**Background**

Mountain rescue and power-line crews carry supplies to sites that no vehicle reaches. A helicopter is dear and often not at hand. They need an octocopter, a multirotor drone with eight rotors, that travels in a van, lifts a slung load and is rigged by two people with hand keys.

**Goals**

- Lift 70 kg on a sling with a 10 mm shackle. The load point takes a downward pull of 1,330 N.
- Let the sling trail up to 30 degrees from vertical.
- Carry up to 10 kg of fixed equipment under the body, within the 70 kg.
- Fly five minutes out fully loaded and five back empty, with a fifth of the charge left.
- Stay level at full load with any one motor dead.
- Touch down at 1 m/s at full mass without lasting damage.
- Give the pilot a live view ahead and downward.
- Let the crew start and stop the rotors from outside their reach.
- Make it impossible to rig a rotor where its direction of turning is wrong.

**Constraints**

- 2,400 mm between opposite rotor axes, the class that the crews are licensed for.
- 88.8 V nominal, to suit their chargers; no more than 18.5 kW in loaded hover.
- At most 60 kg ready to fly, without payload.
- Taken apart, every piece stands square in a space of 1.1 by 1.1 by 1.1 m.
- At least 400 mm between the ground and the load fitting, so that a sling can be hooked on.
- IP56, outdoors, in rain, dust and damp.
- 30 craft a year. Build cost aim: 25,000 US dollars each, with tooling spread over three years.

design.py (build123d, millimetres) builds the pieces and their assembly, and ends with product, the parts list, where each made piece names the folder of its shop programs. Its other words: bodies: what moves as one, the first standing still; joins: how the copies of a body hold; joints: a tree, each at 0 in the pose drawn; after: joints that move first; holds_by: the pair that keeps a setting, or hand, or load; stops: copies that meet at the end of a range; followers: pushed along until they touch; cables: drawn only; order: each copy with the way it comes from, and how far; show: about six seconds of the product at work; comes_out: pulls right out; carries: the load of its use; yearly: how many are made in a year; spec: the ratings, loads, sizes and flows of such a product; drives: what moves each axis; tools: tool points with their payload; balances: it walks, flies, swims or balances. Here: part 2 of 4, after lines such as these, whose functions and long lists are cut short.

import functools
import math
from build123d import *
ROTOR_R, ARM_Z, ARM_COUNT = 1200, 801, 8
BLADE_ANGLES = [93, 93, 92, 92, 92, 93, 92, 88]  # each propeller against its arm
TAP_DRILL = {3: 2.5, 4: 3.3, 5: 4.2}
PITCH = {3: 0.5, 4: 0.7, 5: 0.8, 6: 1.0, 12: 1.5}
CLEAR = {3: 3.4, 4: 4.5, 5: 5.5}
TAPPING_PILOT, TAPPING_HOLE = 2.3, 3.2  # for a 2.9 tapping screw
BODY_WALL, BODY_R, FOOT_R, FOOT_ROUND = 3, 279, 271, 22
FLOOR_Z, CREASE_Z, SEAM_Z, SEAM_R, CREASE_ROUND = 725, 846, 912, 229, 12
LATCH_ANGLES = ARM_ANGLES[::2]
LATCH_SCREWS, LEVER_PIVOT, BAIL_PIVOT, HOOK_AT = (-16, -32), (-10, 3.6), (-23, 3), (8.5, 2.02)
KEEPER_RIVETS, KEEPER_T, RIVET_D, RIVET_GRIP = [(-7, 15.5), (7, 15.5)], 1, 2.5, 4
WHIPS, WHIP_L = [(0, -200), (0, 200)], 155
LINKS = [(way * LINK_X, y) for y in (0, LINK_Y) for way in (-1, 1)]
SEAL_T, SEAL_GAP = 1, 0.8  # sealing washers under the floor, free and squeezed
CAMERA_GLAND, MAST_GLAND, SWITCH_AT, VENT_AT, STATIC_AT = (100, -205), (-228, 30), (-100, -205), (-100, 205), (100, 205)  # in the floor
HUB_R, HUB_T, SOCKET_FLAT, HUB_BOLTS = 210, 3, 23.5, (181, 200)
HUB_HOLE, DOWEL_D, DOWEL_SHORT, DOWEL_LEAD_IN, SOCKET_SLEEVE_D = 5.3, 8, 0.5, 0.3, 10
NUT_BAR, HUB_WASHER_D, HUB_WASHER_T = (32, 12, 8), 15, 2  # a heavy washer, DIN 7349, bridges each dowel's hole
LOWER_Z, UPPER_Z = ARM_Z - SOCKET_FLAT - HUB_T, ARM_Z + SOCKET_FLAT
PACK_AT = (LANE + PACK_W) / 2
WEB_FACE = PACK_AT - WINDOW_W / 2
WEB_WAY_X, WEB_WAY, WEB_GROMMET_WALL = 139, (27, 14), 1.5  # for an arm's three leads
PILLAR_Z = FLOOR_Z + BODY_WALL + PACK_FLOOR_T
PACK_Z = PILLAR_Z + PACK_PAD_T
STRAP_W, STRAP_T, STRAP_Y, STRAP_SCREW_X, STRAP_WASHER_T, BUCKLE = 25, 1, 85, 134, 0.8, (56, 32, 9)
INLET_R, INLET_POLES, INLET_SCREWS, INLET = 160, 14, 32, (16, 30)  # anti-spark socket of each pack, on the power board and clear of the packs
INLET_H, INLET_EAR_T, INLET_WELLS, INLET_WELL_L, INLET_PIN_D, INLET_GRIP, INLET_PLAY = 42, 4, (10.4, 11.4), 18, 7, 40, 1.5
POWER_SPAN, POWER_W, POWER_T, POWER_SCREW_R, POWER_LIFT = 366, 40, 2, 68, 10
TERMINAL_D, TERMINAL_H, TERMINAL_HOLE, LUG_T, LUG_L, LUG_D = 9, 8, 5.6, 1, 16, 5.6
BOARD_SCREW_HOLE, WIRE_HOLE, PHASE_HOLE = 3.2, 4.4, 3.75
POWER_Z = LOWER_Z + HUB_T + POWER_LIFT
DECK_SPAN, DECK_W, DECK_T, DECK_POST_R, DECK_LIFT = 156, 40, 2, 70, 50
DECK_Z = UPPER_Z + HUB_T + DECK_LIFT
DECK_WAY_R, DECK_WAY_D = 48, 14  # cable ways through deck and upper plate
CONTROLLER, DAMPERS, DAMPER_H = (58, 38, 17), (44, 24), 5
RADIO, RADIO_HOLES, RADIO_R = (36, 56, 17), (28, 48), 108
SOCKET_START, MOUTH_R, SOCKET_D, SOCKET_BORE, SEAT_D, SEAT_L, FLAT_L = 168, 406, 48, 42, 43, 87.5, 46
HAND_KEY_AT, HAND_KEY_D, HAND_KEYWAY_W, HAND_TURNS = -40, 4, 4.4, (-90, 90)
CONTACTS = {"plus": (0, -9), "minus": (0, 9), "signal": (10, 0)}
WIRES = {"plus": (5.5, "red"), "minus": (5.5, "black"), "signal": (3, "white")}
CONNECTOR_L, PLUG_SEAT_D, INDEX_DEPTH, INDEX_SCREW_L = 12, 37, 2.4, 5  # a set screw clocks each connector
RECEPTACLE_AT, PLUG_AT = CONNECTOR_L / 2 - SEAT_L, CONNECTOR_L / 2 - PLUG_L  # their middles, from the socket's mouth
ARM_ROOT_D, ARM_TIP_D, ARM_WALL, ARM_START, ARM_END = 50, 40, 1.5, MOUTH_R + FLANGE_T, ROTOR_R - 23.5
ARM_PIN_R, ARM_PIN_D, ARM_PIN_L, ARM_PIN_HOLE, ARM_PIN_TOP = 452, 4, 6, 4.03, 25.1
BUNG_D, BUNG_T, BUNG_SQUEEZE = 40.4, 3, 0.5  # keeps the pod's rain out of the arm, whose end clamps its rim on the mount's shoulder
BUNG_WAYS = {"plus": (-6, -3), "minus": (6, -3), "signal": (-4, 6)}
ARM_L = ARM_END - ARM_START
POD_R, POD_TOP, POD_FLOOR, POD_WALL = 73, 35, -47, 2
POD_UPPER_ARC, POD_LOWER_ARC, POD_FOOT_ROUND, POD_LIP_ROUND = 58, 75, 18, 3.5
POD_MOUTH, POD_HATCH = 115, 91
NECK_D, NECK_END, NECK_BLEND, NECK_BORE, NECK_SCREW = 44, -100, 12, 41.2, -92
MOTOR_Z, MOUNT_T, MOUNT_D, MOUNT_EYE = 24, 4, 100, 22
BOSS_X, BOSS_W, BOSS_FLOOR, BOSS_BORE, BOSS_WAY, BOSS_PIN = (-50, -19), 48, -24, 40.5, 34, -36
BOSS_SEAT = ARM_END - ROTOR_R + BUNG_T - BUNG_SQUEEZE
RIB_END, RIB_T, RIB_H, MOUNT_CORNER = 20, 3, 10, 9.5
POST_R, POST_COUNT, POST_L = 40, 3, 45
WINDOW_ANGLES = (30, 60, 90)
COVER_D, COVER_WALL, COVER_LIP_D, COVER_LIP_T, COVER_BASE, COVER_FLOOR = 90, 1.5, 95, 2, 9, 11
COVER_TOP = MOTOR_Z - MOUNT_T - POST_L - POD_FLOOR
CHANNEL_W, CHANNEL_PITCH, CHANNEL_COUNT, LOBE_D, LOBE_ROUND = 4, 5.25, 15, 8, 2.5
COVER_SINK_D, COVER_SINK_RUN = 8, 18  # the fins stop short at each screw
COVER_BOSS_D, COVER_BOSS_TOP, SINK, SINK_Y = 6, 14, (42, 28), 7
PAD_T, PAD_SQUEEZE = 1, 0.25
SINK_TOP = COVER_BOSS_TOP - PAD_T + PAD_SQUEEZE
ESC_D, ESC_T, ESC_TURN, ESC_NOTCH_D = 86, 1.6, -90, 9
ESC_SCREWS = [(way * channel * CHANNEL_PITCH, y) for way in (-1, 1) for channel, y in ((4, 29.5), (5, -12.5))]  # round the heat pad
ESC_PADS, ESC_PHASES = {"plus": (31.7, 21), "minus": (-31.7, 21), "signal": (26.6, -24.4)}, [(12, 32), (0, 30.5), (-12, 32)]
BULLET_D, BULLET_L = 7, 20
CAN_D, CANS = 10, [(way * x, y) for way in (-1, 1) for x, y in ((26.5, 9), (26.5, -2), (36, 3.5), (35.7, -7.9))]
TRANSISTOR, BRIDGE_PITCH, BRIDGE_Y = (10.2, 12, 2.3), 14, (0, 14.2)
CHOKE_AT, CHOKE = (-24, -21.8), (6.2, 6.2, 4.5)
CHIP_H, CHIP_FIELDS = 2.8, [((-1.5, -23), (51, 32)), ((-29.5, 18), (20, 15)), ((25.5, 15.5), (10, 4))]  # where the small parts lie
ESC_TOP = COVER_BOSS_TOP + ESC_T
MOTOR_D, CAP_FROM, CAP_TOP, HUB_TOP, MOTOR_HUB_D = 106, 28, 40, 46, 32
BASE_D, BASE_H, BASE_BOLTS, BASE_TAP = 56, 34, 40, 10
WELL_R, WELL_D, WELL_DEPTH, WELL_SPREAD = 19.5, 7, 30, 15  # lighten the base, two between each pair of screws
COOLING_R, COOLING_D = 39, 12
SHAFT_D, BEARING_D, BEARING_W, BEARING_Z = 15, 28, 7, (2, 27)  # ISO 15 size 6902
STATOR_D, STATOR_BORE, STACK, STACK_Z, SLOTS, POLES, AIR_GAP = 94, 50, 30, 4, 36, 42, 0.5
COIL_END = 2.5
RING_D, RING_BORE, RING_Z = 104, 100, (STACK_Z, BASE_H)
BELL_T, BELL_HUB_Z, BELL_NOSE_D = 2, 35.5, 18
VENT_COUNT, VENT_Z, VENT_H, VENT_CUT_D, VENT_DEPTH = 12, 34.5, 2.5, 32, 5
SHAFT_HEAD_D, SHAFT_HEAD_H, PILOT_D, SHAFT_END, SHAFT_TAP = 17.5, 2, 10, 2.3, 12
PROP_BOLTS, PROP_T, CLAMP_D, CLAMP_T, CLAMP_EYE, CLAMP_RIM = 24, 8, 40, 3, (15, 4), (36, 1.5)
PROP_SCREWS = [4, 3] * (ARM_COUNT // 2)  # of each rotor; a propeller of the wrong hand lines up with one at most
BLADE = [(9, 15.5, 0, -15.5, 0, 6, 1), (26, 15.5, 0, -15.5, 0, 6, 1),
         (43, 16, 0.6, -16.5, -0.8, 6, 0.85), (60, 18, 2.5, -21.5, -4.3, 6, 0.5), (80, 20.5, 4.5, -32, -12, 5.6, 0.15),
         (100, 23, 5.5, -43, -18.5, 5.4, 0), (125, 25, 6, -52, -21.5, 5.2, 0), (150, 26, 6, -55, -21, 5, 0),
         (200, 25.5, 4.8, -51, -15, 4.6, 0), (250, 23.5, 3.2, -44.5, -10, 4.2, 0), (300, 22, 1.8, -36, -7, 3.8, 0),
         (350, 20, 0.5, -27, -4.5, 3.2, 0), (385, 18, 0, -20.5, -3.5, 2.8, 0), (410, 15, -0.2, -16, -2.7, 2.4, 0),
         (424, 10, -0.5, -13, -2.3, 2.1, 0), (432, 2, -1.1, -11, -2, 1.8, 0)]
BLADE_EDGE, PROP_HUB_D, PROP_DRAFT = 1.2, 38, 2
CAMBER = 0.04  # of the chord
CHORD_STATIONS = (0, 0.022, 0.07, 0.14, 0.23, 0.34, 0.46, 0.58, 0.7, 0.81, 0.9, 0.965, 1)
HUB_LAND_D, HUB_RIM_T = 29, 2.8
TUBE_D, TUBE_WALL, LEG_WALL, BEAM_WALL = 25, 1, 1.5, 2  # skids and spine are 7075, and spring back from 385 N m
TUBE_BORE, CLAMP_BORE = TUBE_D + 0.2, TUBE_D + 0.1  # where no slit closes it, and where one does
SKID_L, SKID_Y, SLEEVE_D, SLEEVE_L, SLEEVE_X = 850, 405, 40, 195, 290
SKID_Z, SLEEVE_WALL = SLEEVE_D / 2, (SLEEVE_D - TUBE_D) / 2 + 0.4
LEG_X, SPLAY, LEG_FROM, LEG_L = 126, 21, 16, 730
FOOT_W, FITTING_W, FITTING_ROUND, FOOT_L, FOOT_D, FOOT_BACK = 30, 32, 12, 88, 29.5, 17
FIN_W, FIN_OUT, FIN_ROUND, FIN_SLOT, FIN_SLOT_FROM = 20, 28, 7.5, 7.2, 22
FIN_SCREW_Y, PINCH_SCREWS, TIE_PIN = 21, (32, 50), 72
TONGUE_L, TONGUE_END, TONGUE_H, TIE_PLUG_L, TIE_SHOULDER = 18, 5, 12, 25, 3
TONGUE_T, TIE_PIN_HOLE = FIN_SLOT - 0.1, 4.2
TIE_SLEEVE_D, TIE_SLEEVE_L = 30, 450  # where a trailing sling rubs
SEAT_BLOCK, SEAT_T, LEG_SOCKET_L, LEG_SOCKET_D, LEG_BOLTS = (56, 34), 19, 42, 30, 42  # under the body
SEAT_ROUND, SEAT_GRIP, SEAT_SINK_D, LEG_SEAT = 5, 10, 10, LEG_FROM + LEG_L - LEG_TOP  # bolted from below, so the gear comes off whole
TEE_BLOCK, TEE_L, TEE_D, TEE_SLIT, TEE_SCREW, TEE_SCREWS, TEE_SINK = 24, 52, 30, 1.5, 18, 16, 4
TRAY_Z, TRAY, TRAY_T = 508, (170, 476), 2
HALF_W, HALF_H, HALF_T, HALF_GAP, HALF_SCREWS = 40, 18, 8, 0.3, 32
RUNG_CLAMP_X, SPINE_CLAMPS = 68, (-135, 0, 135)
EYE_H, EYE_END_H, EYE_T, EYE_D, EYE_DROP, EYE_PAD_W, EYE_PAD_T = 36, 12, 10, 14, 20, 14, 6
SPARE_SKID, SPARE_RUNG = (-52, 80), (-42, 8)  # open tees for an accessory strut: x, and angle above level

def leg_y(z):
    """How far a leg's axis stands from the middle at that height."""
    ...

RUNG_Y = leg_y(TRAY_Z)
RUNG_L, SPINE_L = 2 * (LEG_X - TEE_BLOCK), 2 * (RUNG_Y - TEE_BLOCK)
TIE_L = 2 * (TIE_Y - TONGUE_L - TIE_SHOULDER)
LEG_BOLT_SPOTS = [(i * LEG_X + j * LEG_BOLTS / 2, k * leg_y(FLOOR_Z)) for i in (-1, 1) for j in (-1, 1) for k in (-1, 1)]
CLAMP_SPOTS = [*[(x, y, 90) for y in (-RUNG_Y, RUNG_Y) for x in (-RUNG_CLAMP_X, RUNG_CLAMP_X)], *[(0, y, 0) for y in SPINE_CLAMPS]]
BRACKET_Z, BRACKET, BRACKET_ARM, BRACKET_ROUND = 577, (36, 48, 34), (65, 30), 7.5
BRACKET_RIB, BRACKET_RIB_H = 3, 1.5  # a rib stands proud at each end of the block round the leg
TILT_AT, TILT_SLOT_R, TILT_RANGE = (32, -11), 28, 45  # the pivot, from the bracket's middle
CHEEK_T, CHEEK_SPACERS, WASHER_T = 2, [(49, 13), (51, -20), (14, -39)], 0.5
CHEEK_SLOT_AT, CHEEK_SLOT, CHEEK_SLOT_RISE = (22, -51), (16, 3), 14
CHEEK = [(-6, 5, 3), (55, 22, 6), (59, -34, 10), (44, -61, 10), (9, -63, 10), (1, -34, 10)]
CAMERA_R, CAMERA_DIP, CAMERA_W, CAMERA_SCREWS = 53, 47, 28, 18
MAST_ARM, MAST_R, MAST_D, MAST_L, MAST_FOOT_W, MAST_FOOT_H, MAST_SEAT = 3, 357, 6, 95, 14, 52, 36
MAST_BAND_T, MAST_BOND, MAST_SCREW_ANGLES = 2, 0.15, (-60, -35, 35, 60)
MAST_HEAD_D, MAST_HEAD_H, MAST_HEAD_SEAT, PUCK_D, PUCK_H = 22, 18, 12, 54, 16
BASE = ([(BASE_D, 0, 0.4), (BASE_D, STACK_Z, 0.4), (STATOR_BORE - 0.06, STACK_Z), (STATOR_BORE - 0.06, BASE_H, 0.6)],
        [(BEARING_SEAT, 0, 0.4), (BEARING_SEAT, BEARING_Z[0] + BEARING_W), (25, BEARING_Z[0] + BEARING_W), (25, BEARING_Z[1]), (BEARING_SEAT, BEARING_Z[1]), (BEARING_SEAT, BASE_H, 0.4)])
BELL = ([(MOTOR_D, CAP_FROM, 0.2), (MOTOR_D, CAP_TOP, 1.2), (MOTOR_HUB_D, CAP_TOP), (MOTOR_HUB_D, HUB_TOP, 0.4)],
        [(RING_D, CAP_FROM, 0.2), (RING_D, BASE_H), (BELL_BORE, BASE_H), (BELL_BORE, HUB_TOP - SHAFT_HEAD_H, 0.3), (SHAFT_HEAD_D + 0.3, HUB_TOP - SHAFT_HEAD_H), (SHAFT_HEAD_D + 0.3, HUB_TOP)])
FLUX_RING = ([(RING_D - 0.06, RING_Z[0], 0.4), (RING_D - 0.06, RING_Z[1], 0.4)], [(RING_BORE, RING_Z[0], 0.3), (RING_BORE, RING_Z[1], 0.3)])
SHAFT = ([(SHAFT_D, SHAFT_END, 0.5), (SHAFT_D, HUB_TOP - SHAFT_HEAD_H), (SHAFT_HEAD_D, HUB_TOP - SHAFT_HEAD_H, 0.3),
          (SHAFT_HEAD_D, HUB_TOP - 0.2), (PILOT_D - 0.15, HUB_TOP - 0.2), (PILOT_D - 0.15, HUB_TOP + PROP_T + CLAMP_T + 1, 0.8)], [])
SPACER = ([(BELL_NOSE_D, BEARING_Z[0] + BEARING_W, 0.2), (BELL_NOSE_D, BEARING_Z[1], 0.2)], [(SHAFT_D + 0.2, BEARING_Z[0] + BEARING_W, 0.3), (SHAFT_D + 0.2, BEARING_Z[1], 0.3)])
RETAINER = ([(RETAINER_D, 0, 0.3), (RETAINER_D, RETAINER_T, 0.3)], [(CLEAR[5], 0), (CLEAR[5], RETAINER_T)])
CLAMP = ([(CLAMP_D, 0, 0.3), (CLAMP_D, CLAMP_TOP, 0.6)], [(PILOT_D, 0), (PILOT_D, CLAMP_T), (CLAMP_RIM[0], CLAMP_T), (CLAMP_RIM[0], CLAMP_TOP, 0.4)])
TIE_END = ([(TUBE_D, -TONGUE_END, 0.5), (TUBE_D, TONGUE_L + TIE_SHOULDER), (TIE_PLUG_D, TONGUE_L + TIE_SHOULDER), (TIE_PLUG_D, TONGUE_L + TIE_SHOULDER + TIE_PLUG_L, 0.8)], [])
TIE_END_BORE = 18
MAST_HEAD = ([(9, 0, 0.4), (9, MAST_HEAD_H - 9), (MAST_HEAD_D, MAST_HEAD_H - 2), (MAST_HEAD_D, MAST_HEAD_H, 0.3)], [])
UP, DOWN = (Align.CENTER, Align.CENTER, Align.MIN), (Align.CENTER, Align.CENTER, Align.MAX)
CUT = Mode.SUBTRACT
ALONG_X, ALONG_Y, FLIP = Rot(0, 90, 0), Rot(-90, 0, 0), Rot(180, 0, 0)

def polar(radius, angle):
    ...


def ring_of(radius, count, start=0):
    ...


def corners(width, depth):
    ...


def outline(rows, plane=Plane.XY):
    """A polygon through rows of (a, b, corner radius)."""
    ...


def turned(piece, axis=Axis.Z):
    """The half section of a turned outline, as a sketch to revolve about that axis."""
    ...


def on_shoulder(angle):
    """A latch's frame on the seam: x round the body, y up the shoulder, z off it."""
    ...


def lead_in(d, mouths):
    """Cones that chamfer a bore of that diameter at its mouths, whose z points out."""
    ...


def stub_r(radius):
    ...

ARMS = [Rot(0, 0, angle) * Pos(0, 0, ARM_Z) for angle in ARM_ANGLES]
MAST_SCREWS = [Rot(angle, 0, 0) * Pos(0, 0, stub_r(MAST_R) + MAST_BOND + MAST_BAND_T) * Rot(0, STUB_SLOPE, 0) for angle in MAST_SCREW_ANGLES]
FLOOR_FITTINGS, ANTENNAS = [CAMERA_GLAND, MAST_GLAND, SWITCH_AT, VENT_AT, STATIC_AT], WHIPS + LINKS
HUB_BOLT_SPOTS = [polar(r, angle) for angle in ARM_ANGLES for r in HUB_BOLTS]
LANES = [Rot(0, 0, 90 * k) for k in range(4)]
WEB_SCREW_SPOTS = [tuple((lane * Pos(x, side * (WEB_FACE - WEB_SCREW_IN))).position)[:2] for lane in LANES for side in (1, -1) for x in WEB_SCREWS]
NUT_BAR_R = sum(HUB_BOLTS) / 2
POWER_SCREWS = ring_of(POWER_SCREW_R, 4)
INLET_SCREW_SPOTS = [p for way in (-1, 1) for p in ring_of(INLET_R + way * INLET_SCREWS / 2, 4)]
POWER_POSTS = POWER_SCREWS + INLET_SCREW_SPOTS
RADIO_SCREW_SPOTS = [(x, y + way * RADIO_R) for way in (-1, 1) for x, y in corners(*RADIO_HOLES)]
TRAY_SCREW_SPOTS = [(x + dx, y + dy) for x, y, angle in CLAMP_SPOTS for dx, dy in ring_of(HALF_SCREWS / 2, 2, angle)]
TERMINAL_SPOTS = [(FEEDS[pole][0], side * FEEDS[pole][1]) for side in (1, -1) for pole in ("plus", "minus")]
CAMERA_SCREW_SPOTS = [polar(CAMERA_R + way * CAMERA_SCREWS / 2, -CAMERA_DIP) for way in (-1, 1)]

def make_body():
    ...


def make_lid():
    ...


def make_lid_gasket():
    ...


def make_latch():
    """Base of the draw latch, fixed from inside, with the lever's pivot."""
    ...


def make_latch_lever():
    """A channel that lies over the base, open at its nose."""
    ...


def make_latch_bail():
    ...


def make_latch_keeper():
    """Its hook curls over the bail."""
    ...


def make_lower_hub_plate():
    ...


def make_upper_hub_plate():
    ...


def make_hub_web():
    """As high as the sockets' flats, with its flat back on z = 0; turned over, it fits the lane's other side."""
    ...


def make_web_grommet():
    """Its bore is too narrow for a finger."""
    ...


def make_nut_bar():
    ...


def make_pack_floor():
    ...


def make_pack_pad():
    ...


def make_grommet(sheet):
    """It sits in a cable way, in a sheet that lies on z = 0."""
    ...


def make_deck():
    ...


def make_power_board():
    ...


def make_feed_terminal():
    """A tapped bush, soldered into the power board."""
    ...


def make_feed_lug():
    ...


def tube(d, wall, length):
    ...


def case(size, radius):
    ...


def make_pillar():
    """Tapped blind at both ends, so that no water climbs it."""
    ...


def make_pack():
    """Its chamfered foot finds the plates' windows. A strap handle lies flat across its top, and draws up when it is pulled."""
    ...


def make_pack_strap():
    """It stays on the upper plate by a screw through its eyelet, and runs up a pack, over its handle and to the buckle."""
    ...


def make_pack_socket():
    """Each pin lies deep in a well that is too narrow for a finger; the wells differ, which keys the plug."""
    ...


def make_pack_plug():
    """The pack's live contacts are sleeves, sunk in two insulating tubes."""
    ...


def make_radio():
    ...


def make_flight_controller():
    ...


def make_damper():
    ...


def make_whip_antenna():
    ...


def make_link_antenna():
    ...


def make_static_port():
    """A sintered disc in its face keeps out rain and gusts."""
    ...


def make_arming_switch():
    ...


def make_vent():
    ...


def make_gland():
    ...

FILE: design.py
def connector(d, pins):
    """Two power contacts and a four-pole signal contact, which float by 0.3 mm and have lead-in cones; x = 0 is the housing's middle."""
    face = CONNECTOR_L / 2 * (-1 if pins else 1)
    with BuildPart() as piece:
        with BuildSketch(Plane.YZ):
            Circle(d / 2)
        extrude(amount=CONNECTOR_L / 2, both=True)
        with Locations(*[Pos(face, *spot) * ALONG_X for spot in CONTACTS.values()]):
            if pins:
                Cylinder(3, 9, align=DOWN)
                chamfer(piece.edges().group_by(Axis.X)[0], 1)
            else:
                CounterSinkHole(3.05, 3.8, 9.5, 90)
        with Locations((0, 0, INDEX_DEPTH - d / 2)):
            Cylinder(1.52, INDEX_DEPTH + 1, align=DOWN, mode=CUT)
    return piece.part


def make_o_ring():
    with BuildPart() as ring:
        Torus(20.75, 0.75)
    return ring.part


def make_arm():
    with BuildPart() as arm:
        revolve(outline([(0, ARM_ROOT_D / 2 - ARM_WALL), (ARM_L, ARM_TIP_D / 2 - ARM_WALL), (ARM_L, ARM_TIP_D / 2), (0, ARM_ROOT_D / 2)]), axis=Axis.X)
        with Locations((ROTOR_R + NECK_SCREW - ARM_START, 0)):
            Cylinder(TAPPING_PILOT / 2, ARM_ROOT_D, align=UP, mode=CUT)
        with Locations((ARM_PIN_R - ARM_START, 0), (ROTOR_R + BOSS_PIN - ARM_START, 0)):
            Cylinder(ARM_PIN_HOLE / 2, ARM_ROOT_D, align=DOWN, mode=CUT)
    return arm.part


def make_arm_pin():
    with BuildPart() as pin:
        Cylinder(ARM_PIN_D / 2, ARM_PIN_L, align=UP)
        chamfer(pin.edges().filter_by(GeomType.CIRCLE), 0.4)
    return pin.part


def make_arm_bung():
    with BuildPart() as bung:
        with BuildSketch():
            Circle(BUNG_D / 2)
            for pole, (y, z) in BUNG_WAYS.items():
                with Locations((-z, y)):
                    Circle(WIRES[pole][0] / 2, mode=CUT)
        extrude(amount=BUNG_T)
    return bung.part


# ---------------------------------------------------------------- pod

@functools.cache
def pod_form(wall):
    """The closed moulding: its outside, or with a wall its inside."""
    top, floor, belly = POD_TOP - wall, POD_FLOOR + wall, (POD_R - wall, 0)
    upper, lower = POD_UPPER_ARC - wall, POD_LOWER_ARC - wall
    lip, heel = (belly[0] - upper + math.sqrt(upper ** 2 - top ** 2), top), (belly[0] - lower + math.sqrt(lower ** 2 - floor ** 2), floor)
    with BuildPart() as form:
        with BuildSketch(Plane.XZ) as section:
            with BuildLine():
                TangentArc(belly, lip, tangent=(0, 1))
                Polyline(lip, (0, top), (0, floor), heel)
                TangentArc(belly, heel, tangent=(0, -1))
            make_face()
            fillet(section.vertices().sort_by_distance(heel)[0], POD_FOOT_ROUND - wall)
            fillet(section.vertices().sort_by_distance(lip)[0], POD_LIP_ROUND - wall)
        revolve(axis=Axis.Z)
        with Locations(Pos(NECK_END + 1.2 * wall, 0, 0) * ALONG_X):
            Cylinder(NECK_D / 2 - wall, 50, align=UP)
        fillet(form.edges().filter_by(GeomType.BSPLINE), NECK_BLEND + wall)
    return form.part


def make_pod():
    with BuildPart() as pod:
        add(pod_form(0))
        add(pod_form(POD_WALL), mode=CUT)
        Cylinder(POD_MOUTH / 2, 2 * POD_TOP, align=UP, mode=CUT)
        Cylinder(POD_HATCH / 2, -2 * POD_FLOOR, align=DOWN, mode=CUT)  # hatch of the speed controller
        with Locations(Pos(NECK_END, 0, 0) * ALONG_X):
            Cylinder(NECK_BORE / 2, 80, mode=CUT)
        with Locations((NECK_SCREW, 0)):
            Cylinder(TAPPING_HOLE / 2, NECK_D, align=UP, mode=CUT)
    return pod.part


def mount_layers():
    """Plan of the motor mount's plate, of its ribs and of its boss."""
    (back, front), half = BOSS_X, BOSS_W / 2
    with BuildSketch() as plate:
        Circle(MOUNT_D / 2)
        with Locations((back / 2, 0)):
            Rectangle(-back, BOSS_W)
        fillet(plate.vertices().filter_by(lambda v: abs(abs(v.Y) - half) < 0.01 and v.X > back + 1), MOUNT_CORNER)
    side = [(RIB_END, -half), (RIB_END, RIB_T - half), (front, RIB_T - half, MOUNT_CORNER)]
    ribs = outline([(back, -half), *side, *[(x, -y, *r) for x, y, *r in side[::-1]], (back, half)])
    boss = outline([(back, -half), (front, -half), (front, half), (back, half)])
    return plate.sketch, ribs, boss


MOUNT_WINDOWS = [polar(COOLING_R, way * angle) for angle in WINDOW_ANGLES for way in (-1, 1)]


def make_motor_mount():
    plate, ribs, boss = mount_layers()
    with BuildPart() as mount:
        for plan, bottom in ((plate, MOTOR_Z - MOUNT_T), (ribs, MOTOR_Z - MOUNT_T - RIB_H), (boss, BOSS_FLOOR)):
            with BuildSketch(Plane.XY.offset(MOTOR_Z)):
                add(plan)
            extrude(amount=bottom - MOTOR_Z)
        with Locations(Pos(BOSS_X[0], 0, 0) * ALONG_X):
            Cylinder(BOSS_BORE / 2, BOSS_SEAT - BOSS_X[0], align=UP, mode=CUT)
            Cylinder(BOSS_WAY / 2, BOSS_X[1] - BOSS_X[0] + 1, align=UP, mode=CUT)
        add(lead_in(BOSS_BORE, [Pos(BOSS_X[0], 0, 0) * Rot(0, -90, 0)]), mode=CUT)
        with Locations((BOSS_PIN, 0)):
            Cylinder(ARM_PIN_HOLE / 2, -BOSS_FLOOR, align=DOWN, mode=CUT)
        for spots, d in (([(0, 0)], MOUNT_EYE), (ring_of(BASE_BOLTS / 2, 4, 45), CLEAR[4]), (ring_of(POST_R, POST_COUNT), 3), (MOUNT_WINDOWS, COOLING_D)):
            with Locations(*spots):
                Hole(d / 2)
    return mount.part


def sink_outline():
    with BuildSketch() as sink:
        with Locations((0, SINK_Y)):
            RectangleRounded(*SINK, 3)
    return sink.sketch


COVER_SCREWS = ring_of(POST_R, POST_COUNT, -ESC_TURN)
CHANNELS = [(k - (CHANNEL_COUNT - 1) / 2) * CHANNEL_PITCH for k in range(CHANNEL_COUNT)]


def notched_disc(d, notch, radius):
    """A disc with a notch at each of the pod's posts."""
    with BuildSketch() as disc:
        Circle(d / 2)
        with PolarLocations(POST_R + notch / 2, POST_COUNT, -ESC_TURN):
            SlotCenterToCenter(notch, notch, mode=CUT)
        fillet(disc.vertices().filter_by(lambda v: abs(math.hypot(v.X, v.Y) - d / 2) < 0.01 and min(math.dist((v.X, v.Y), p) for p in COVER_SCREWS) < notch), radius)
    return disc.sketch


def tray_outline():
    return notched_disc(COVER_D - 2 * COVER_WALL, LOBE_D, LOBE_ROUND)


def make_pod_cover():
    """Closes the pod from below, holds its floor by a lip, and cools the speed controller."""
    with BuildPart() as cover:
        Cylinder(COVER_D / 2, COVER_TOP, align=UP)
        Cylinder(COVER_LIP_D / 2, COVER_LIP_T, align=DOWN)
        with BuildSketch(Plane.XY.offset(COVER_FLOOR)):
            add(tray_outline())
        extrude(amount=COVER_TOP, mode=CUT)
        with BuildSketch(Plane.XY.offset(COVER_FLOOR)):
            add(sink_outline())
        extrude(amount=SINK_TOP - COVER_FLOOR)
        with Locations(*[(*spot, COVER_BOSS_TOP) for spot in ESC_SCREWS]):
            Cylinder(COVER_BOSS_D / 2, COVER_BOSS_TOP - COVER_FLOOR, align=DOWN)
            Hole(1.5)
        with Locations((0, 0, COVER_BASE)):
            with GridLocations(CHANNEL_PITCH, 0, CHANNEL_COUNT, 1):
                Box(CHANNEL_W, COVER_LIP_D, COVER_BASE + COVER_LIP_T, align=DOWN, mode=CUT)
        with BuildSketch(Plane.XY.offset(COVER_BASE)):
            with Locations(*[(x, y + math.copysign(COVER_SINK_RUN / 2, y)) for x, y in COVER_SCREWS]):
                SlotCenterToCenter(COVER_SINK_RUN, COVER_SINK_D, rotation=90)
        extrude(amount=-COVER_BASE - COVER_LIP_T, mode=CUT)
        with Locations(*COVER_SCREWS):
            Hole(CLEAR[3] / 2)
    return cover.part


def make_potting():
    """Poured to the tray's brim once the board is programmed, so that rain runs off it; only the cans, the sleeved plugs and the leads stand out."""
    with BuildPart() as potting:
        with BuildSketch(Plane.XY.offset(ESC_TOP)):
            add(tray_outline())
            for spots, d in ((CANS, CAN_D), (ESC_PHASES, BULLET_D), ([ESC_PADS["plus"], ESC_PADS["minus"]], WIRES["plus"][0]), ([ESC_PADS["signal"]], WIRES["signal"][0])):
                with Locations(*spots):
                    Circle(d / 2, mode=CUT)
        extrude(amount=COVER_TOP - ESC_TOP)
        with Locations(*[(*spot, ESC_TOP) for spot in ESC_SCREWS]):
            Cylinder(5.5 / 2, 3, align=UP, mode=CUT)  # the screws' heads
        with Locations(*[(0, y, ESC_TOP) for y in BRIDGE_Y]):
            with GridLocations(BRIDGE_PITCH, 0, 3, 1):
                Box(*TRANSISTOR, align=UP, mode=CUT)
        for spot, size in ((CHOKE_AT, CHOKE), *[(spot, (*field, CHIP_H)) for spot, field in CHIP_FIELDS]):
            with Locations((*spot, ESC_TOP)):
                Box(*size, align=UP, mode=CUT)
    return potting.part


def make_phase_plug():
    """A sleeved bullet pair: its socket is soldered into the board, and its pin ends a lead of the stator."""
    with BuildPart() as plug:
        Cylinder(BULLET_D / 2, BULLET_L, align=UP)
        chamfer(plug.edges().sort_by(Axis.Z)[-1], 1)
        Cylinder(PHASE_HOLE / 2 - 0.05, ESC_T, align=DOWN)
    return plug.part


def make_thermal_pad():
    with BuildPart() as pad:
        extrude(sink_outline(), amount=PAD_T)
    return pad.part


def make_speed_controller():
    with BuildPart() as board:
        with BuildSketch():
            add(notched_disc(ESC_D, ESC_NOTCH_D, 2))
            for spots, d in ((ESC_SCREWS, BOARD_SCREW_HOLE), ((ESC_PADS["plus"], ESC_PADS["minus"]), WIRE_HOLE), (ESC_PHASES, PHASE_HOLE)):
                with Locations(*spots):
                    Circle(d / 2, mode=CUT)
        extrude(amount=ESC_T)
    return board.part


# ---------------------------------------------------------------- motor and propeller

WELLS = [spot for way in (-1, 1) for spot in ring_of(WELL_R, 4, way * WELL_SPREAD)]


def make_motor_base():
    with BuildPart() as base:
        revolve(turned(BASE), axis=Axis.Z)
        with Locations(*WELLS):
            Cylinder(WELL_D / 2, WELL_DEPTH, align=UP, mode=CUT)
        with PolarLocations(BASE_BOLTS / 2, 4, 45):
            Cylinder(2, BASE_TAP, align=UP, mode=CUT)
            Cylinder(TAP_DRILL[4] / 2, BASE_TAP + 2.5, align=UP, mode=CUT)
    return base.part


def make_stator():
    with BuildPart() as stator:
        with BuildSketch(Plane.XY.offset(STACK_Z)):
            Circle(STATOR_D / 2)
            Circle(STATOR_BORE / 2, mode=CUT)
            with PolarLocations(0, SLOTS, 180 / SLOTS):
                Polygon((30, -0.3), (STATOR_D / 2 + 1, -0.9), (STATOR_D / 2 + 1, 0.9), (30, 0.3), align=None, mode=CUT)
        extrude(amount=STACK)
        with BuildSketch(Plane.XY.offset(STACK_Z - COIL_END)):
            with PolarLocations(38, SLOTS):
                Rectangle(13, 4.6)  # a coil on each tooth
        extrude(amount=STACK + 2 * COIL_END)
    return stator.part


def make_magnet_set():
    with BuildPart() as magnets:
        with BuildSketch(Plane.XY.offset(STACK_Z)):
            Circle(RING_BORE / 2 - 0.04)
            Circle(STATOR_D / 2 + AIR_GAP, mode=CUT)
            with PolarLocations(STATOR_D / 2 + 1, POLES):
                Rectangle(3, 1.2, mode=CUT)
        extrude(amount=STACK)
    return magnets.part


def motor_bell(screws):
    with BuildPart() as bell:
        revolve(turned(BELL), axis=Axis.Z)
        for d, top in ((BELL_NOSE_D, BELL_HUB_Z), (MOTOR_HUB_D, CAP_TOP - BELL_T)):
            with BuildSketch(Plane.XY.offset(BASE_H)):
                Circle(RING_BORE / 2)
                Circle(d / 2, mode=CUT)
            extrude(amount=top - BASE_H, mode=CUT)
        with BuildSketch(Plane.XY.offset(VENT_Z)):
            with PolarLocations((MOTOR_D + VENT_CUT_D) / 2 - VENT_DEPTH, VENT_COUNT):
                Circle(VENT_CUT_D / 2)
        extrude(amount=VENT_H, mode=CUT)
        with PolarLocations(PROP_BOLTS / 2, screws, 180 / screws):
            Hole(2)
    return bell.part


def make_motor_bell():
    """For a clockwise rotor."""
    return motor_bell(PROP_SCREWS[0])


def make_motor_bell_ccw():
    return motor_bell(PROP_SCREWS[1])


def make_flux_ring():
    with BuildPart() as ring:
        revolve(turned(FLUX_RING), axis=Axis.Z)
    return ring.part


def make_motor_shaft():
    with BuildPart() as shaft:
        revolve(turned(SHAFT), axis=Axis.Z)
        with Locations((0, 0, SHAFT_END)):
            Cylinder(2.5, SHAFT_TAP, align=UP, mode=CUT)
            Cylinder(TAP_DRILL[5] / 2, SHAFT_TAP + 2.5, align=UP, mode=CUT)
    return shaft.part


def make_bearing_spacer():
    with BuildPart() as spacer:
        revolve(turned(SPACER), axis=Axis.Z)
    return spacer.part


def make_shaft_retainer():
    with BuildPart() as retainer:
        revolve(turned(RETAINER), axis=Axis.Z)
    return retainer.part


def bearing_ring(outside, bore):
    with BuildPart() as ring:
        revolve(turned(([(outside, 0, 0.3), (outside, BEARING_W, 0.3)], [(bore, 0, 0.3), (bore, BEARING_W, 0.3)])), axis=Axis.Z)
    return ring.part


def propeller_clamp(screws):
    with BuildPart() as clamp:
        revolve(turned(CLAMP), axis=Axis.Z)
        with PolarLocations(PROP_BOLTS / 2, screws, 180 / screws):
            Hole(CLEAR[4] / 2)
        with PolarLocations(CLAMP_EYE[0], screws):
            Hole(CLAMP_EYE[1] / 2)
    return clamp.part


def make_propeller_clamp():
    """For a clockwise rotor."""
    return propeller_clamp(PROP_SCREWS[0])


def make_propeller_clamp_ccw():
    return propeller_clamp(PROP_SCREWS[1])


def camber_line(row, u):
    """The point of a blade row that lies so far from its leading edge to its trailing edge."""
    x, lead_y, lead_z, trail_y, trail_z, _, slab = row
    return Vector(x, lead_y + (trail_y - lead_y) * u, lead_z + (trail_z - lead_z) * u + CAMBER * (lead_y - trail_y) * (1 - slab) * 4 * u * (1 - u))


def blade_section(row):
    """A cambered aerofoil on its sloping chord, which fills out to a slab at the hub."""
    thick, slab = row[-2:]

    def skin(side):
        share = 0.5 * slab + (1 - slab) * (0.9 if side > 0 else 0.1)
        points = []
        for u in CHORD_STATIONS:
            fullness = slab * math.sqrt(1 - abs(2 * u - 1) ** 6) + (1 - slab) * 2.6 * math.sqrt(u) * (1 - u)
            points.append(camber_line(row, u) + (0, 0, side * (BLADE_EDGE / 2 + (thick - BLADE_EDGE) * share * fullness)))
        return Edge.make_spline(points, parameters=list(range(len(points))))
    top, bottom = skin(1), skin(-1)
    return Face(Wire([top, Edge.make_line(top @ 1, bottom @ 1), bottom, Edge.make_line(bottom @ 0, top @ 0)]))

@functools.cache
def propeller_form(screws):
    """Anticlockwise, with so many screw holes."""
    half, rim = PROP_T / 2, PROP_HUB_D / 2
    side = [(PILOT_D / 2, half), (HUB_LAND_D / 2, half), (rim - HUB_RIM_T / 2 * math.tan(math.radians(PROP_DRAFT)), HUB_RIM_T / 2)]
    with BuildPart() as blade:
        loft([blade_section(row) for row in BLADE])
    with BuildPart() as propeller:
        revolve(outline([*[(r, -z) for r, z in side], (rim, -BLADE_EDGE / 4), *side[::-1]], Plane.XZ), axis=Axis.Z)
        with PolarLocations(0, 2):
            add(blade.part)
        with PolarLocations(PROP_BOLTS / 2, screws, 180 / screws):
            Cylinder(CLEAR[4] / 2, 2 * PROP_T, mode=CUT)
    return propeller.part


def make_propeller_ccw():
    return propeller_form(PROP_SCREWS[1])


def make_propeller_cw():
    with BuildPart() as propeller:
        mirror(propeller_form(PROP_SCREWS[0]), about=Plane.XZ)
    return propeller.part


# ---------------------------------------------------------------- landing gear and tray

def make_skid():
    return tube(TUBE_D, BEAM_WALL, SKID_L)


def make_skid_sleeve():
    return tube(SLEEVE_D, SLEEVE_WALL, SLEEVE_L)


def make_leg():
    return tube(TUBE_D, LEG_WALL, LEG_L)


def make_tie():
    return tube(TUBE_D, TUBE_WALL, TIE_L)


def make_tie_sleeve():
    return tube(TIE_SLEEVE_D, (TIE_SLEEVE_D - TUBE_BORE) / 2, TIE_SLEEVE_L)


def make_tray_rung():
    return tube(TUBE_D, LEG_WALL, RUNG_L)


def make_tray_spine():
    return tube(TUBE_D, BEAM_WALL, SPINE_L)


def foot_outline():
    """The sleeve round the leg, with its clamping fin."""
    with BuildSketch() as plan:
        Circle(FOOT_D / 2)
        Rectangle(FIN_W, FIN_OUT, align=(Align.CENTER, Align.MIN))
        fillet(plan.vertices().filter_by(lambda v: abs(abs(v.X) - FIN_W / 2) < 0.01 and v.Y < FIN_OUT - 1), FIN_ROUND)
        fillet(plan.vertices().group_by(Axis.Y)[-1], 2)
    return plan.sketch


def make_foot():
    """The skid runs along x, the leg along z, and the fin points inward."""
    half = FITTING_W / 2
    with BuildPart() as foot:
        extrude(outline([(-half, -half, FITTING_ROUND), (FOOT_BACK, -half, FITTING_ROUND), (FOOT_BACK, LEG_FROM), (-half, LEG_FROM)], Plane.YZ), amount=FOOT_W / 2, both=True)
        with BuildSketch(Plane.XY.offset(LEG_FROM)):
            add(foot_outline())
            Circle(CLAMP_BORE / 2, mode=CUT)
        extrude(amount=FOOT_L - LEG_FROM)
        add(lead_in(CLAMP_BORE, [Pos(0, 0, FOOT_L)]), mode=CUT)
        with BuildSketch(Plane.XZ):
            SlotCenterPoint((0, FOOT_L), (0, FIN_SLOT_FROM + FIN_SLOT / 2), FIN_SLOT)
        extrude(amount=-FIN_OUT, mode=CUT)
        with Locations(ALONG_X):
            Hole(TUBE_BORE / 2)
        add(lead_in(TUBE_BORE, [Rot(0, way * 90, 0) * Pos(0, 0, FOOT_W / 2) for way in (-1, 1)]), mode=CUT)
        with Locations(*[Pos(0, FIN_SCREW_Y, z) * ALONG_X for z in (*PINCH_SCREWS, TIE_PIN)]):
            Cylinder(CLEAR[4] / 2, FOOT_W, align=UP, mode=CUT)
            Cylinder(2, FOOT_W, align=DOWN, mode=CUT)
        with Locations(Rot(-90, 0, 0)):
            Cylinder(2, FITTING_W, align=UP, mode=CUT)
    return foot.part


def make_tie_end():
    top = TONGUE_L + TIE_SHOULDER + TIE_PLUG_L
    with BuildPart() as end:
        revolve(turned(TIE_END), axis=Axis.Z)
        with BuildSketch(Plane.XY.offset(TONGUE_L)):
            Circle(TUBE_D)
            Rectangle(TONGUE_T, TONGUE_H, mode=CUT)
        extrude(amount=-TONGUE_L - TONGUE_END, mode=CUT)
        with Locations((0, 0, top)):
            Hole(TIE_END_BORE / 2, TIE_PLUG_L - 4)
        with Locations(ALONG_X):
            Hole(TIE_PIN_HOLE / 2)
    return end.part


def make_leg_socket():
    """The leg is bonded in, along z; the origin lies in the sloping face that bears on the body."""
    with BuildPart() as socket:
        with BuildSketch(Plane.XY.offset(-SEAT_T)):
            RectangleRounded(*SEAT_BLOCK, SEAT_ROUND)
        extrude(amount=2 * SEAT_T)
        split(bisect_by=Plane(Rot(SPLAY, 0, 0)), keep=Keep.BOTTOM)
        with Locations((0, 0, -LEG_SOCKET_L)):
            Cylinder(LEG_SOCKET_D / 2, LEG_SOCKET_L - SEAT_T, align=UP)
            Cylinder(TUBE_BORE / 2, LEG_SEAT + LEG_SOCKET_L, align=UP, mode=CUT)
        add(lead_in(TUBE_BORE, [Pos(0, 0, -LEG_SOCKET_L) * FLIP]), mode=CUT)
        with Locations(Rot(SPLAY, 0, 0) * Pos(0, 0, -SEAT_GRIP)):
            with GridLocations(LEG_BOLTS, 0, 2, 1):
                Hole(CLEAR[5] / 2)
                Cylinder(SEAT_SINK_D / 2, SEAT_T, align=DOWN, mode=CUT)
    return socket.part


def make_tee():
    """One tube passes along z, the other ends in the socket on x; two screws across the slit grip both."""
    half = FITTING_W / 2
    with BuildPart() as tee:
        extrude(outline([(-half, -half, FITTING_ROUND), (TEE_BLOCK, -half), (TEE_BLOCK, half), (-half, half, FITTING_ROUND)]), amount=half, both=True)
        with BuildSketch(Plane.YZ.offset(TEE_BLOCK)):
            Circle(TEE_D / 2)
            Circle(CLAMP_BORE / 2, mode=CUT)
        extrude(amount=TEE_L - TEE_BLOCK)
        Hole(CLAMP_BORE / 2)
        add(lead_in(CLAMP_BORE, [Pos(0, 0, half), FLIP * Pos(0, 0, half), Pos(TEE_L, 0, 0) * ALONG_X]), mode=CUT)
        Box(TEE_L, TEE_SLIT, FITTING_W, align=(Align.MIN, Align.CENTER, Align.CENTER), mode=CUT)
        with Locations(Pos(TEE_SCREW, half, 0) * Rot(-90, 0, 0)):
            with GridLocations(0, TEE_SCREWS, 1, 2):
                CounterBoreHole(CLEAR[4] / 2, 4, TEE_SINK, half)
                Hole(2)
    return tee.part


def make_clamp_half():
    with BuildPart() as half:
        with BuildSketch():
            add(outline([(-HALF_W / 2, HALF_GAP), (HALF_W / 2, HALF_GAP), (HALF_W / 2, HALF_H), (-HALF_W / 2, HALF_H)]))
            Circle(TUBE_D / 2, mode=CUT)
        extrude(amount=HALF_T / 2, both=True)
        with Locations(*[Pos(way * HALF_SCREWS / 2, 0, 0) * Rot(90, 0, 0) for way in (-1, 1)]):
            Hole(CLEAR[4] / 2)
    return half.part


def make_tray_plate():
    with BuildPart() as plate:
        with BuildSketch():
            RectangleRounded(*TRAY, 3)
            with Locations(*TRAY_SCREW_SPOTS):
                Circle(CLEAR[4] / 2, mode=CUT)
        extrude(amount=TRAY_T)
    return plate.part


def eye_layers():
    """Side view of the yoke's web, and of the pads under the three clamps."""
    end = SPINE_CLAMPS[-1] + EYE_PAD_W / 2
    side = [(end, 0), (end, -EYE_END_H, 4), (EYE_D, -EYE_H, 30)]
    with BuildSketch() as pads:
        with Locations(*[(x, -EYE_PAD_T / 2) for x in SPINE_CLAMPS]):
            Rectangle(EYE_PAD_W, EYE_PAD_T)
    return outline(side + [(-x, *rest) for x, *rest in side[::-1]]), pads.sketch


EYE_BOLTS, EYE_TAPS = ([Pos(x, 0, way * HALF_SCREWS / 2) * ALONG_Y for x in clamps for way in (-1, 1)] for clamps in (SPINE_CLAMPS[::2], SPINE_CLAMPS[1:2]))


def make_load_eye():
    """It hangs from y = 0, with x along the spine."""
    web, pads = eye_layers()
    with BuildPart() as eye:
        extrude(web, amount=EYE_T / 2, both=True)
        extrude(pads, amount=HALF_W / 2, both=True)
        with Locations((0, -EYE_DROP)):
            Hole(EYE_D / 2)
        add(lead_in(EYE_D, [Pos(0, -EYE_DROP, 0) * side * Pos(0, 0, EYE_T / 2) for side in (Pos(), FLIP)]), mode=CUT)
        for frames, d in ((EYE_BOLTS, CLEAR[4]), (EYE_TAPS, 4)):
            with Locations(*frames):
                Hole(d / 2, EYE_PAD_T)
    return eye.part


# ---------------------------------------------------------------- camera and mast

def bracket_outline():
    (x, y), (reach, arm) = (BRACKET[0] / 2, BRACKET[1] / 2), (BRACKET_ARM[0], BRACKET_ARM[1] / 2)
    side = [(-x, -y, 1), (x, -y, 1), (x, -arm, BRACKET_ROUND), (reach, -arm, 1)]
    return outline(side + [(a, -b, r) for a, b, r in side[::-1]])


BRACKET_TAP = 7
BRACKET_TAPS = [Pos(TILT_AT[0] + x, way * BRACKET_ARM[1] / 2, TILT_AT[1]) * Rot(-90 * way, 0, 0) for x in (0, TILT_SLOT_R) for way in (-1, 1)]
BRACKET_POCKET = (42, 34, 22, 20)  # x of its middle, length, width, depth


def bracket_pocket():
    with BuildSketch() as pocket:
        with Locations((BRACKET_POCKET[0], 0)):
            RectangleRounded(*BRACKET_POCKET[1:3], BRACKET_ROUND)
    return pocket.sketch


def make_camera_bracket():
    with BuildPart() as bracket:
        extrude(bracket_outline(), amount=BRACKET[2] / 2, both=True)
        with BuildSketch(Plane.XY.offset(BRACKET[2] / 2)):
            add(bracket_pocket())
        extrude(amount=-BRACKET_POCKET[3], mode=CUT)
        with Locations((0, 0, BRACKET[2] / 2), Pos(0, -BRACKET[1] / 2, 0) * Rot(90, 0, 0)):
            Box(BRACKET[0] - 2 * BRACKET_RIB, BRACKET[1], BRACKET_RIB_H, align=DOWN, mode=CUT)
        with Locations(Rot(-SPLAY, 0, 0)):
            Hole(TUBE_BORE / 2)
        with Locations(*BRACKET_TAPS):
            Cylinder(1.5, BRACKET_TAP + 2 * PITCH[3], align=DOWN, mode=CUT)
            Cylinder(TAP_DRILL[3] / 2, BRACKET_TAP + 4 * PITCH[3], align=DOWN, mode=CUT)
        with Locations(ALONG_X):
            Cylinder(2.5, BRACKET[0], align=DOWN, mode=CUT)
    return bracket.part


def make_camera_cheek():
    with BuildPart() as cheek:
        with BuildSketch():
            add(outline(CHEEK))
            with Locations((0, 0), *CHEEK_SPACERS, *CAMERA_SCREW_SPOTS):
                Circle(CLEAR[3] / 2, mode=CUT)
            SlotArc(Edge.make_circle(TILT_SLOT_R, start_angle=-TILT_RANGE, end_angle=0), CLEAR[3], mode=CUT)
            with Locations(CHEEK_SLOT_AT):
                SlotOverall(*CHEEK_SLOT, rotation=CHEEK_SLOT_RISE, mode=CUT)
        extrude(amount=CHEEK_T)
    return cheek.part


def make_camera():
    """It looks along x."""
    with BuildPart() as camera:
        Box(CAMERA_W, BRACKET_ARM[1], CAMERA_W)
        fillet(camera.edges().filter_by(Axis.Y), 4)
        with Locations(Pos(CAMERA_W / 2, 0, 0) * ALONG_X):
            Cylinder(9, 12, align=UP)
            with Locations((0, 0, 12)):
                Hole(7, 1.5)
        with Locations(*[Pos(way * CAMERA_SCREWS / 2, 0, 0) * Rot(90, 0, 0) for way in (-1, 1)]):
            Hole(1.5)
    return camera.part


def make_mast_foot():
    """A band that is bonded onto the stub's cone, with a post for the mast; its screws only hold it while the bond cures."""
    half = MAST_FOOT_W / 2
    near, far = stub_r(MAST_R - half) + MAST_BOND, stub_r(MAST_R + half) + MAST_BOND
    with BuildPart() as foot:
        revolve(outline([(-half, 0), (half, 0), (half, far + MAST_BAND_T), (-half, near + MAST_BAND_T)]), axis=Axis.X)
        extrude(outline([(-13, 26), (13, 26), (11, MAST_SEAT + 2, 2), (-11, MAST_SEAT + 2, 2)], Plane.YZ), amount=half, both=True)
        with Locations((0, 0, MAST_SEAT)):
            Cone(6.5, 5, MAST_FOOT_H - MAST_SEAT, align=UP)
            Cylinder(MAST_D / 2 + 0.1, MAST_FOOT_H, align=UP, mode=CUT)
        with Locations(ALONG_X):
            Cone(near, far, MAST_FOOT_W, mode=CUT)
        with Locations(*MAST_SCREWS):
            Cylinder(TAPPING_HOLE / 2, 4 * MAST_BAND_T, mode=CUT)
    return foot.part


def make_mast():
    with BuildPart() as mast:
        Cylinder(MAST_D / 2, MAST_L, align=UP)
    return mast.part


def make_mast_head():
    with BuildPart() as head:
        revolve(turned(MAST_HEAD), axis=Axis.Z)
        Cylinder(MAST_D / 2 + 0.05, MAST_HEAD_SEAT, align=UP, mode=CUT)
    return head.part


def make_satellite_receiver():
    with BuildPart() as puck:
        revolve(outline([(0, 0), (PUCK_D / 2, 0, 2), (PUCK_D / 2, PUCK_H, 6), (0, PUCK_H)], Plane.XZ), axis=Axis.Z)
    return puck.part


# ---------------------------------------------------------------- standard parts

KEY = {3: 2.5, 4: 3, 5: 4}
ACROSS_FLATS = {3: 5.5, 4: 7, 6: 10, 12: 18}
POST_STUD = 6


def screw(d, length, head, height, key, domed=False):
    with BuildPart() as piece:
        crown = [(head / 2, 0.3), (head * 0.4, height * 0.7), (head * 0.24, height)] if domed else [(head / 2, height - d / 10), (head / 2 - d / 10, height)]
        revolve(outline([(0, -length), (d / 2 - 0.3, -length), (d / 2, 0.3 - length), (d / 2, 0), (head / 2, 0), *crown, (0, height)], Plane.XZ), axis=Axis.Z)
        with BuildSketch(Plane.XY.offset(height)):
            RegularPolygon(key / 2, 6, major_radius=False)
        extrude(amount=-height * 0.6, mode=CUT)
    return piece.part


def cap_screw(d, length):
    return screw(d, length, {3: 5.5, 4: 7, 5: 8.5}[d], d, KEY[d])


def button_screw(d, length):
    return screw(d, length, 1.9 * d, 0.55 * d, KEY[d] - 0.5, domed=True)


def set_screw(d, length):
    with BuildPart() as piece:
        Cylinder(d / 2, length, align=DOWN)
        chamfer(piece.edges().sort_by(Axis.Z)[0], d / 8)
        with BuildSketch():
            RegularPolygon(d / 4, 6, major_radius=False)
        extrude(amount=-d / 2, mode=CUT)
    return piece.part


def nut(d, height):
    with BuildPart() as piece:
        with BuildSketch():
            RegularPolygon(ACROSS_FLATS[d] / 2, 6, major_radius=False)
            Circle(d / 2, mode=CUT)
        extrude(amount=height)
    return piece.part


def post_tap(length):
    return min(8, length - 3)


def hex_post(length, stud=POST_STUD):
    """An M3 spacer with a stud below z = 0 and a tapped hole on top."""
    with BuildPart() as post:
        with BuildSketch():
            RegularPolygon(ACROSS_FLATS[3] / 2, 6, major_radius=False)
        extrude(amount=length)
        Cylinder(1.5, stud, align=DOWN)
        with Locations((0, 0, length)):
            Hole(1.5, post_tap(length))
    return post.part


def make_rivet():
    head, high = 0.87 * RIVET_D, 0.6 * RIVET_D
    with BuildPart() as rivet:
        revolve(outline([(0, high), (head * 0.6, high * 0.75), (head, 0), (RIVET_D / 2, 0), (RIVET_D / 2, -RIVET_GRIP), (head, -RIVET_GRIP),
                         (head * 0.6, -RIVET_GRIP - high * 0.75), (0, -RIVET_GRIP - high)], Plane.XZ), axis=Axis.Z)
    return rivet.part


# ---------------------------------------------------------------- places

MOUTHS = [arm * Pos(MOUTH_R, 0, 0) for arm in ARMS]
PODS = [arm * Pos(ROTOR_R, 0, 0) for arm in ARMS]
COVERS = [pod * Pos(0, 0, POD_FLOOR) * Rot(0, 0, ESC_TURN) for pod in PODS]
MOTORS = [pod * Pos(0, 0, MOTOR_Z) for pod in PODS]
ROTORS = [motor * Rot(0, 0, angle) for motor, angle in zip(MOTORS, BLADE_ANGLES)]
LATCHES = [on_shoulder(angle) for angle in LATCH_ANGLES]
BAIL = Pos(0, *BAIL_PIVOT) * Rot(math.degrees(math.atan2(HOOK_AT[1] - BAIL_PIVOT[1], HOOK_AT[0] - BAIL_PIVOT[0])), 0, 0)
RECEPTACLES, PLUGS = ([mouth * Pos(x, 0, 0) for mouth in MOUTHS] for x in (RECEPTACLE_AT, PLUG_AT))
HAND_KEYS = [mouth * Rot(HAND_TURNS[k % 2], 0, 0) * Pos(HAND_KEY_AT, 0, SOCKET_D / 2) for k, mouth in enumerate(MOUTHS)]
INDEX_SCREWS = [Pos(x, 0, INDEX_DEPTH - (seat - 0.1) / 2 - INDEX_SCREW_L) * FLIP for x, seat in ((RECEPTACLE_AT, SEAT_D), (PLUG_AT, PLUG_SEAT_D))]
WEBS = [lane * side * Pos(0, WEB_FACE, 0) * Rot(90, 0, 0) for lane in [Pos(0, 0, ARM_Z) * lane for lane in LANES] for side in (Pos(), FLIP)]
BOARD_TOP = POWER_Z + POWER_T
TERMINALS = [lane * Pos(*spot, BOARD_TOP) for lane in LANES for spot in TERMINAL_SPOTS]
SIDES = [Rot(0, 0, 0), Rot(0, 0, 180)]  # near, far
LEGS = [side * Pos(x, -SKID_Y, SKID_Z) * Rot(-SPLAY, 0, 0) for side in SIDES for x in (-LEG_X, LEG_X)]
RUNG_AT = (TRAY_Z - SKID_Z) / math.cos(math.radians(SPLAY))
TEES = [*[leg * Pos(0, 0, RUNG_AT) * Rot(0, 0, turn) * roll for leg, (turn, roll) in zip(LEGS, [(0, Rot(180, 0, 0)), (180, Rot(0, 0, 0))] * 2)],
        *[side * Pos(0, -RUNG_Y, TRAY_Z) * Location(Plane((0, 0, 0), x_dir=(0, 1, 0), z_dir=(1, 0, 0))) for side in SIDES],
        *[Location(Plane((x, way * y, z), x_dir=(0, way * polar(1, rise)[0], polar(1, rise)[1]), z_dir=(way, 0, 0)))
          for (x, rise), y, z in ((SPARE_RUNG, RUNG_Y, TRAY_Z), (SPARE_SKID, SKID_Y, SKID_Z)) for way in (-1, 1)]]
CLAMPS = [Pos(x, y, TRAY_Z) * Rot(0, 0, angle) for x, y, angle in CLAMP_SPOTS]
TRAY_UNDER = TRAY_Z - HALF_H - TRAY_T
BRACKET_PLACE = Pos(LEG_X, -leg_y(BRACKET_Z), BRACKET_Z)
TILT = BRACKET_PLACE * Pos(TILT_AT[0], 0, TILT_AT[1]) * Rot(90, 0, 0)  # z points out of the near cheek
CHEEK_FACES = [lambda x, y, turn=turn: TILT * Pos(x, y, 0) * turn * Pos(0, 0, BRACKET_ARM[1] / 2 + CHEEK_T) for turn in (Rot(0, 0, 0), FLIP)]
TILT_SCREWS = [face(x, 0) for face in CHEEK_FACES for x in (0, TILT_SLOT_R)]
CAMERA = TILT * Rot(0, 0, -CAMERA_DIP) * Pos(CAMERA_R, 0, 0) * Rot(-90, 0, 0)
MAST_TOP = MAST_SEAT + MAST_L - MAST_HEAD_SEAT
HUB_TOP_Z, INSIDE_Z, FITTING_Z = UPPER_Z + HUB_T, FLOOR_Z + BODY_WALL, FLOOR_Z - SEAL_GAP
CONTROLLER_Z = DECK_Z + DECK_T + DAMPER_H
RECEIVER, RECEIVER_R = (26, 20, 11), 48


def copies(piece, places):
    return [place * piece for place in places]


def at_height(spots, z, turn=Rot(0, 0, 0)):
    return [Pos(*spot, z) * turn for spot in spots]


def on_each(frames, *places):
    return [frame * place for frame in frames for place in places]


if __name__ == "__main__":
    assembly = Compound(children=[
        *copies(make_body(), [Pos()]),  # Body
        *copies(make_lid(), [Pos()]),  # Lid
        *copies(make_lid_gasket(), [Pos(0, 0, SEAM_Z)]),  # Lid gasket
        *copies(make_latch(), LATCHES),  # Latch
        *copies(make_latch_lever(), LATCHES),  # Latch lever
        *copies(make_latch_bail(), on_each(LATCHES, BAIL)),  # Latch bail
        *copies(make_latch_keeper(), LATCHES),  # Latch keeper
        *copies(button_screw(3, 6), on_each(LATCHES, *at_height([(0, y) for y in LATCH_SCREWS], -BODY_WALL - 0.02, FLIP))),  # Latch screw
        *copies(make_rivet(), on_each(LATCHES, *at_height(KEEPER_RIVETS, KEEPER_T))),  # Keeper rivet
        *copies(make_whip_antenna(), at_height(WHIPS, FITTING_Z)),  # Whip antenna
        *copies(make_link_antenna(), at_height(LINKS, FITTING_Z)),  # Link antenna
        *copies(tube(12, 3, SEAL_T), at_height(ANTENNAS, FITTING_Z)),  # Antenna seal
        *copies(nut(6, 3.2), at_height(ANTENNAS, INSIDE_Z)),  # Antenna nut
        *copies(make_gland(), at_height([CAMERA_GLAND, MAST_GLAND], FITTING_Z, FLIP)),  # Cable gland
        *copies(make_arming_switch(), at_height([SWITCH_AT], FITTING_Z)),  # Arming switch
        *copies(make_vent(), at_height([VENT_AT], FITTING_Z)),  # Membrane vent
        *copies(make_static_port(), at_height([STATIC_AT], FITTING_Z)),  # Static port
        *copies(tube(17, 2.5, SEAL_T), at_height(FLOOR_FITTINGS, FITTING_Z)),  # Fitting seal
        *copies(nut(12, 6), at_height(FLOOR_FITTINGS, INSIDE_Z)),  # Floor nut
        *copies(make_pack_floor(), [Pos(0, 0, INSIDE_Z)]),  # Pack floor
        *copies(make_pillar(), at_height(LEG_BOLT_SPOTS, PILLAR_Z)),  # Pillar
        *copies(make_pack_pad(), on_each(LANES, Pos(PACK_AT, PACK_AT, PILLAR_Z))),  # Pack pad
        *copies(make_lower_hub_plate(), [Pos(0, 0, LOWER_Z)]),  # Lower hub plate
        *copies(make_upper_hub_plate(), [Pos(0, 0, UPPER_Z)]),  # Upper hub plate
        *copies(make_hub_web(), WEBS),  # Hub web
        *copies(make_web_grommet(), on_each(WEBS, Pos(WEB_WAY_X, 0, 0))),  # Web grommet
        *copies(button_screw(4, 10), at_height(WEB_SCREW_SPOTS, LOWER_Z, FLIP) + at_height(WEB_SCREW_SPOTS, HUB_TOP_Z)),  # Web screw
        *copies(make_nut_bar(), on_each(ARMS, Pos(NUT_BAR_R, 0, LOWER_Z - ARM_Z - NUT_BAR[2]))),  # Nut bar
        *copies(tube(HUB_WASHER_D, (HUB_WASHER_D - HUB_HOLE) / 2, HUB_WASHER_T), at_height(HUB_BOLT_SPOTS, HUB_TOP_Z)),  # Hub washer
        *copies(cap_screw(5, 65), at_height(HUB_BOLT_SPOTS, HUB_TOP_Z + HUB_WASHER_T)),  # Hub bolt
        *copies(cap_screw(5, 12), at_height(LEG_BOLT_SPOTS, LOWER_Z + HUB_T)),  # Pillar screw
        *copies(cap_screw(5, 20), at_height(LEG_BOLT_SPOTS, FLOOR_Z - SEAT_GRIP, FLIP)),  # Leg bolt
        *copies(hex_post(POWER_LIFT), at_height(POWER_POSTS, LOWER_Z + HUB_T)),  # Board post
        *copies(make_power_board(), [Pos(0, 0, POWER_Z)]),  # Power board
        *copies(cap_screw(3, 6), at_height(POWER_SCREWS, BOARD_TOP)),  # Board screw
        *copies(make_feed_terminal(), TERMINALS),  # Feed terminal
        *copies(make_feed_lug(), on_each(TERMINALS, Pos(0, 0, TERMINAL_H))),  # Feed lug
        *copies(button_screw(4, 8), on_each(TERMINALS, Pos(0, 0, TERMINAL_H + LUG_T))),  # Feed screw
        *copies(hex_post(DECK_LIFT), at_height(ring_of(DECK_POST_R, 4), HUB_TOP_Z)),  # Deck post
        *copies(make_deck(), [Pos(0, 0, DECK_Z)]),  # Deck
        *copies(cap_screw(3, 8), at_height(ring_of(DECK_POST_R, 4), DECK_Z + DECK_T)),  # Deck screw
        *copies(make_grommet(HUB_T), at_height(ring_of(DECK_WAY_R, 2, 90), UPPER_Z)),  # Plate grommet
        *copies(make_grommet(DECK_T), at_height(ring_of(DECK_WAY_R, 2, 90), DECK_Z)),  # Deck grommet
        *copies(make_damper(), at_height(corners(*DAMPERS), DECK_Z + DECK_T)),  # Damper
        *copies(make_flight_controller(), [Pos(0, 0, CONTROLLER_Z)]),  # Flight controller
        *copies(case(RECEIVER, 2), [Pos(-RECEIVER_R, 0, DECK_Z + DECK_T)]),  # Receiver
        *copies(case(RECEIVER, 2), [Pos(RECEIVER_R, 0, DECK_Z + DECK_T)]),  # Stop receiver
        *copies(make_radio(), [Pos(0, RADIO_R, HUB_TOP_Z)]),  # Data radio
        *copies(make_radio(), [Pos(0, -RADIO_R, HUB_TOP_Z)]),  # Video radio
        *copies(cap_screw(3, 20), at_height(RADIO_SCREW_SPOTS, HUB_TOP_Z + RADIO[2])),  # Radio screw
        *copies(make_pack_socket(), on_each(LANES, Pos(INLET_R, 0, BOARD_TOP))),  # Pack socket
        *copies(cap_screw(3, 10), at_height(INLET_SCREW_SPOTS, BOARD_TOP + INLET_EAR_T)),  # Socket screw
        *copies(make_pack_plug(), on_each(LANES, Pos(INLET_R, 0, BOARD_TOP + INLET_H))),  # Pack plug
        *copies(make_pack(), on_each(LANES, Pos(PACK_AT, PACK_AT, PACK_Z))),  # Pack
        *copies(make_pack_strap(), on_each(at_height([(0, -STRAP_Y), (0, STRAP_Y)], HUB_TOP_Z), *SIDES)),  # Pack strap
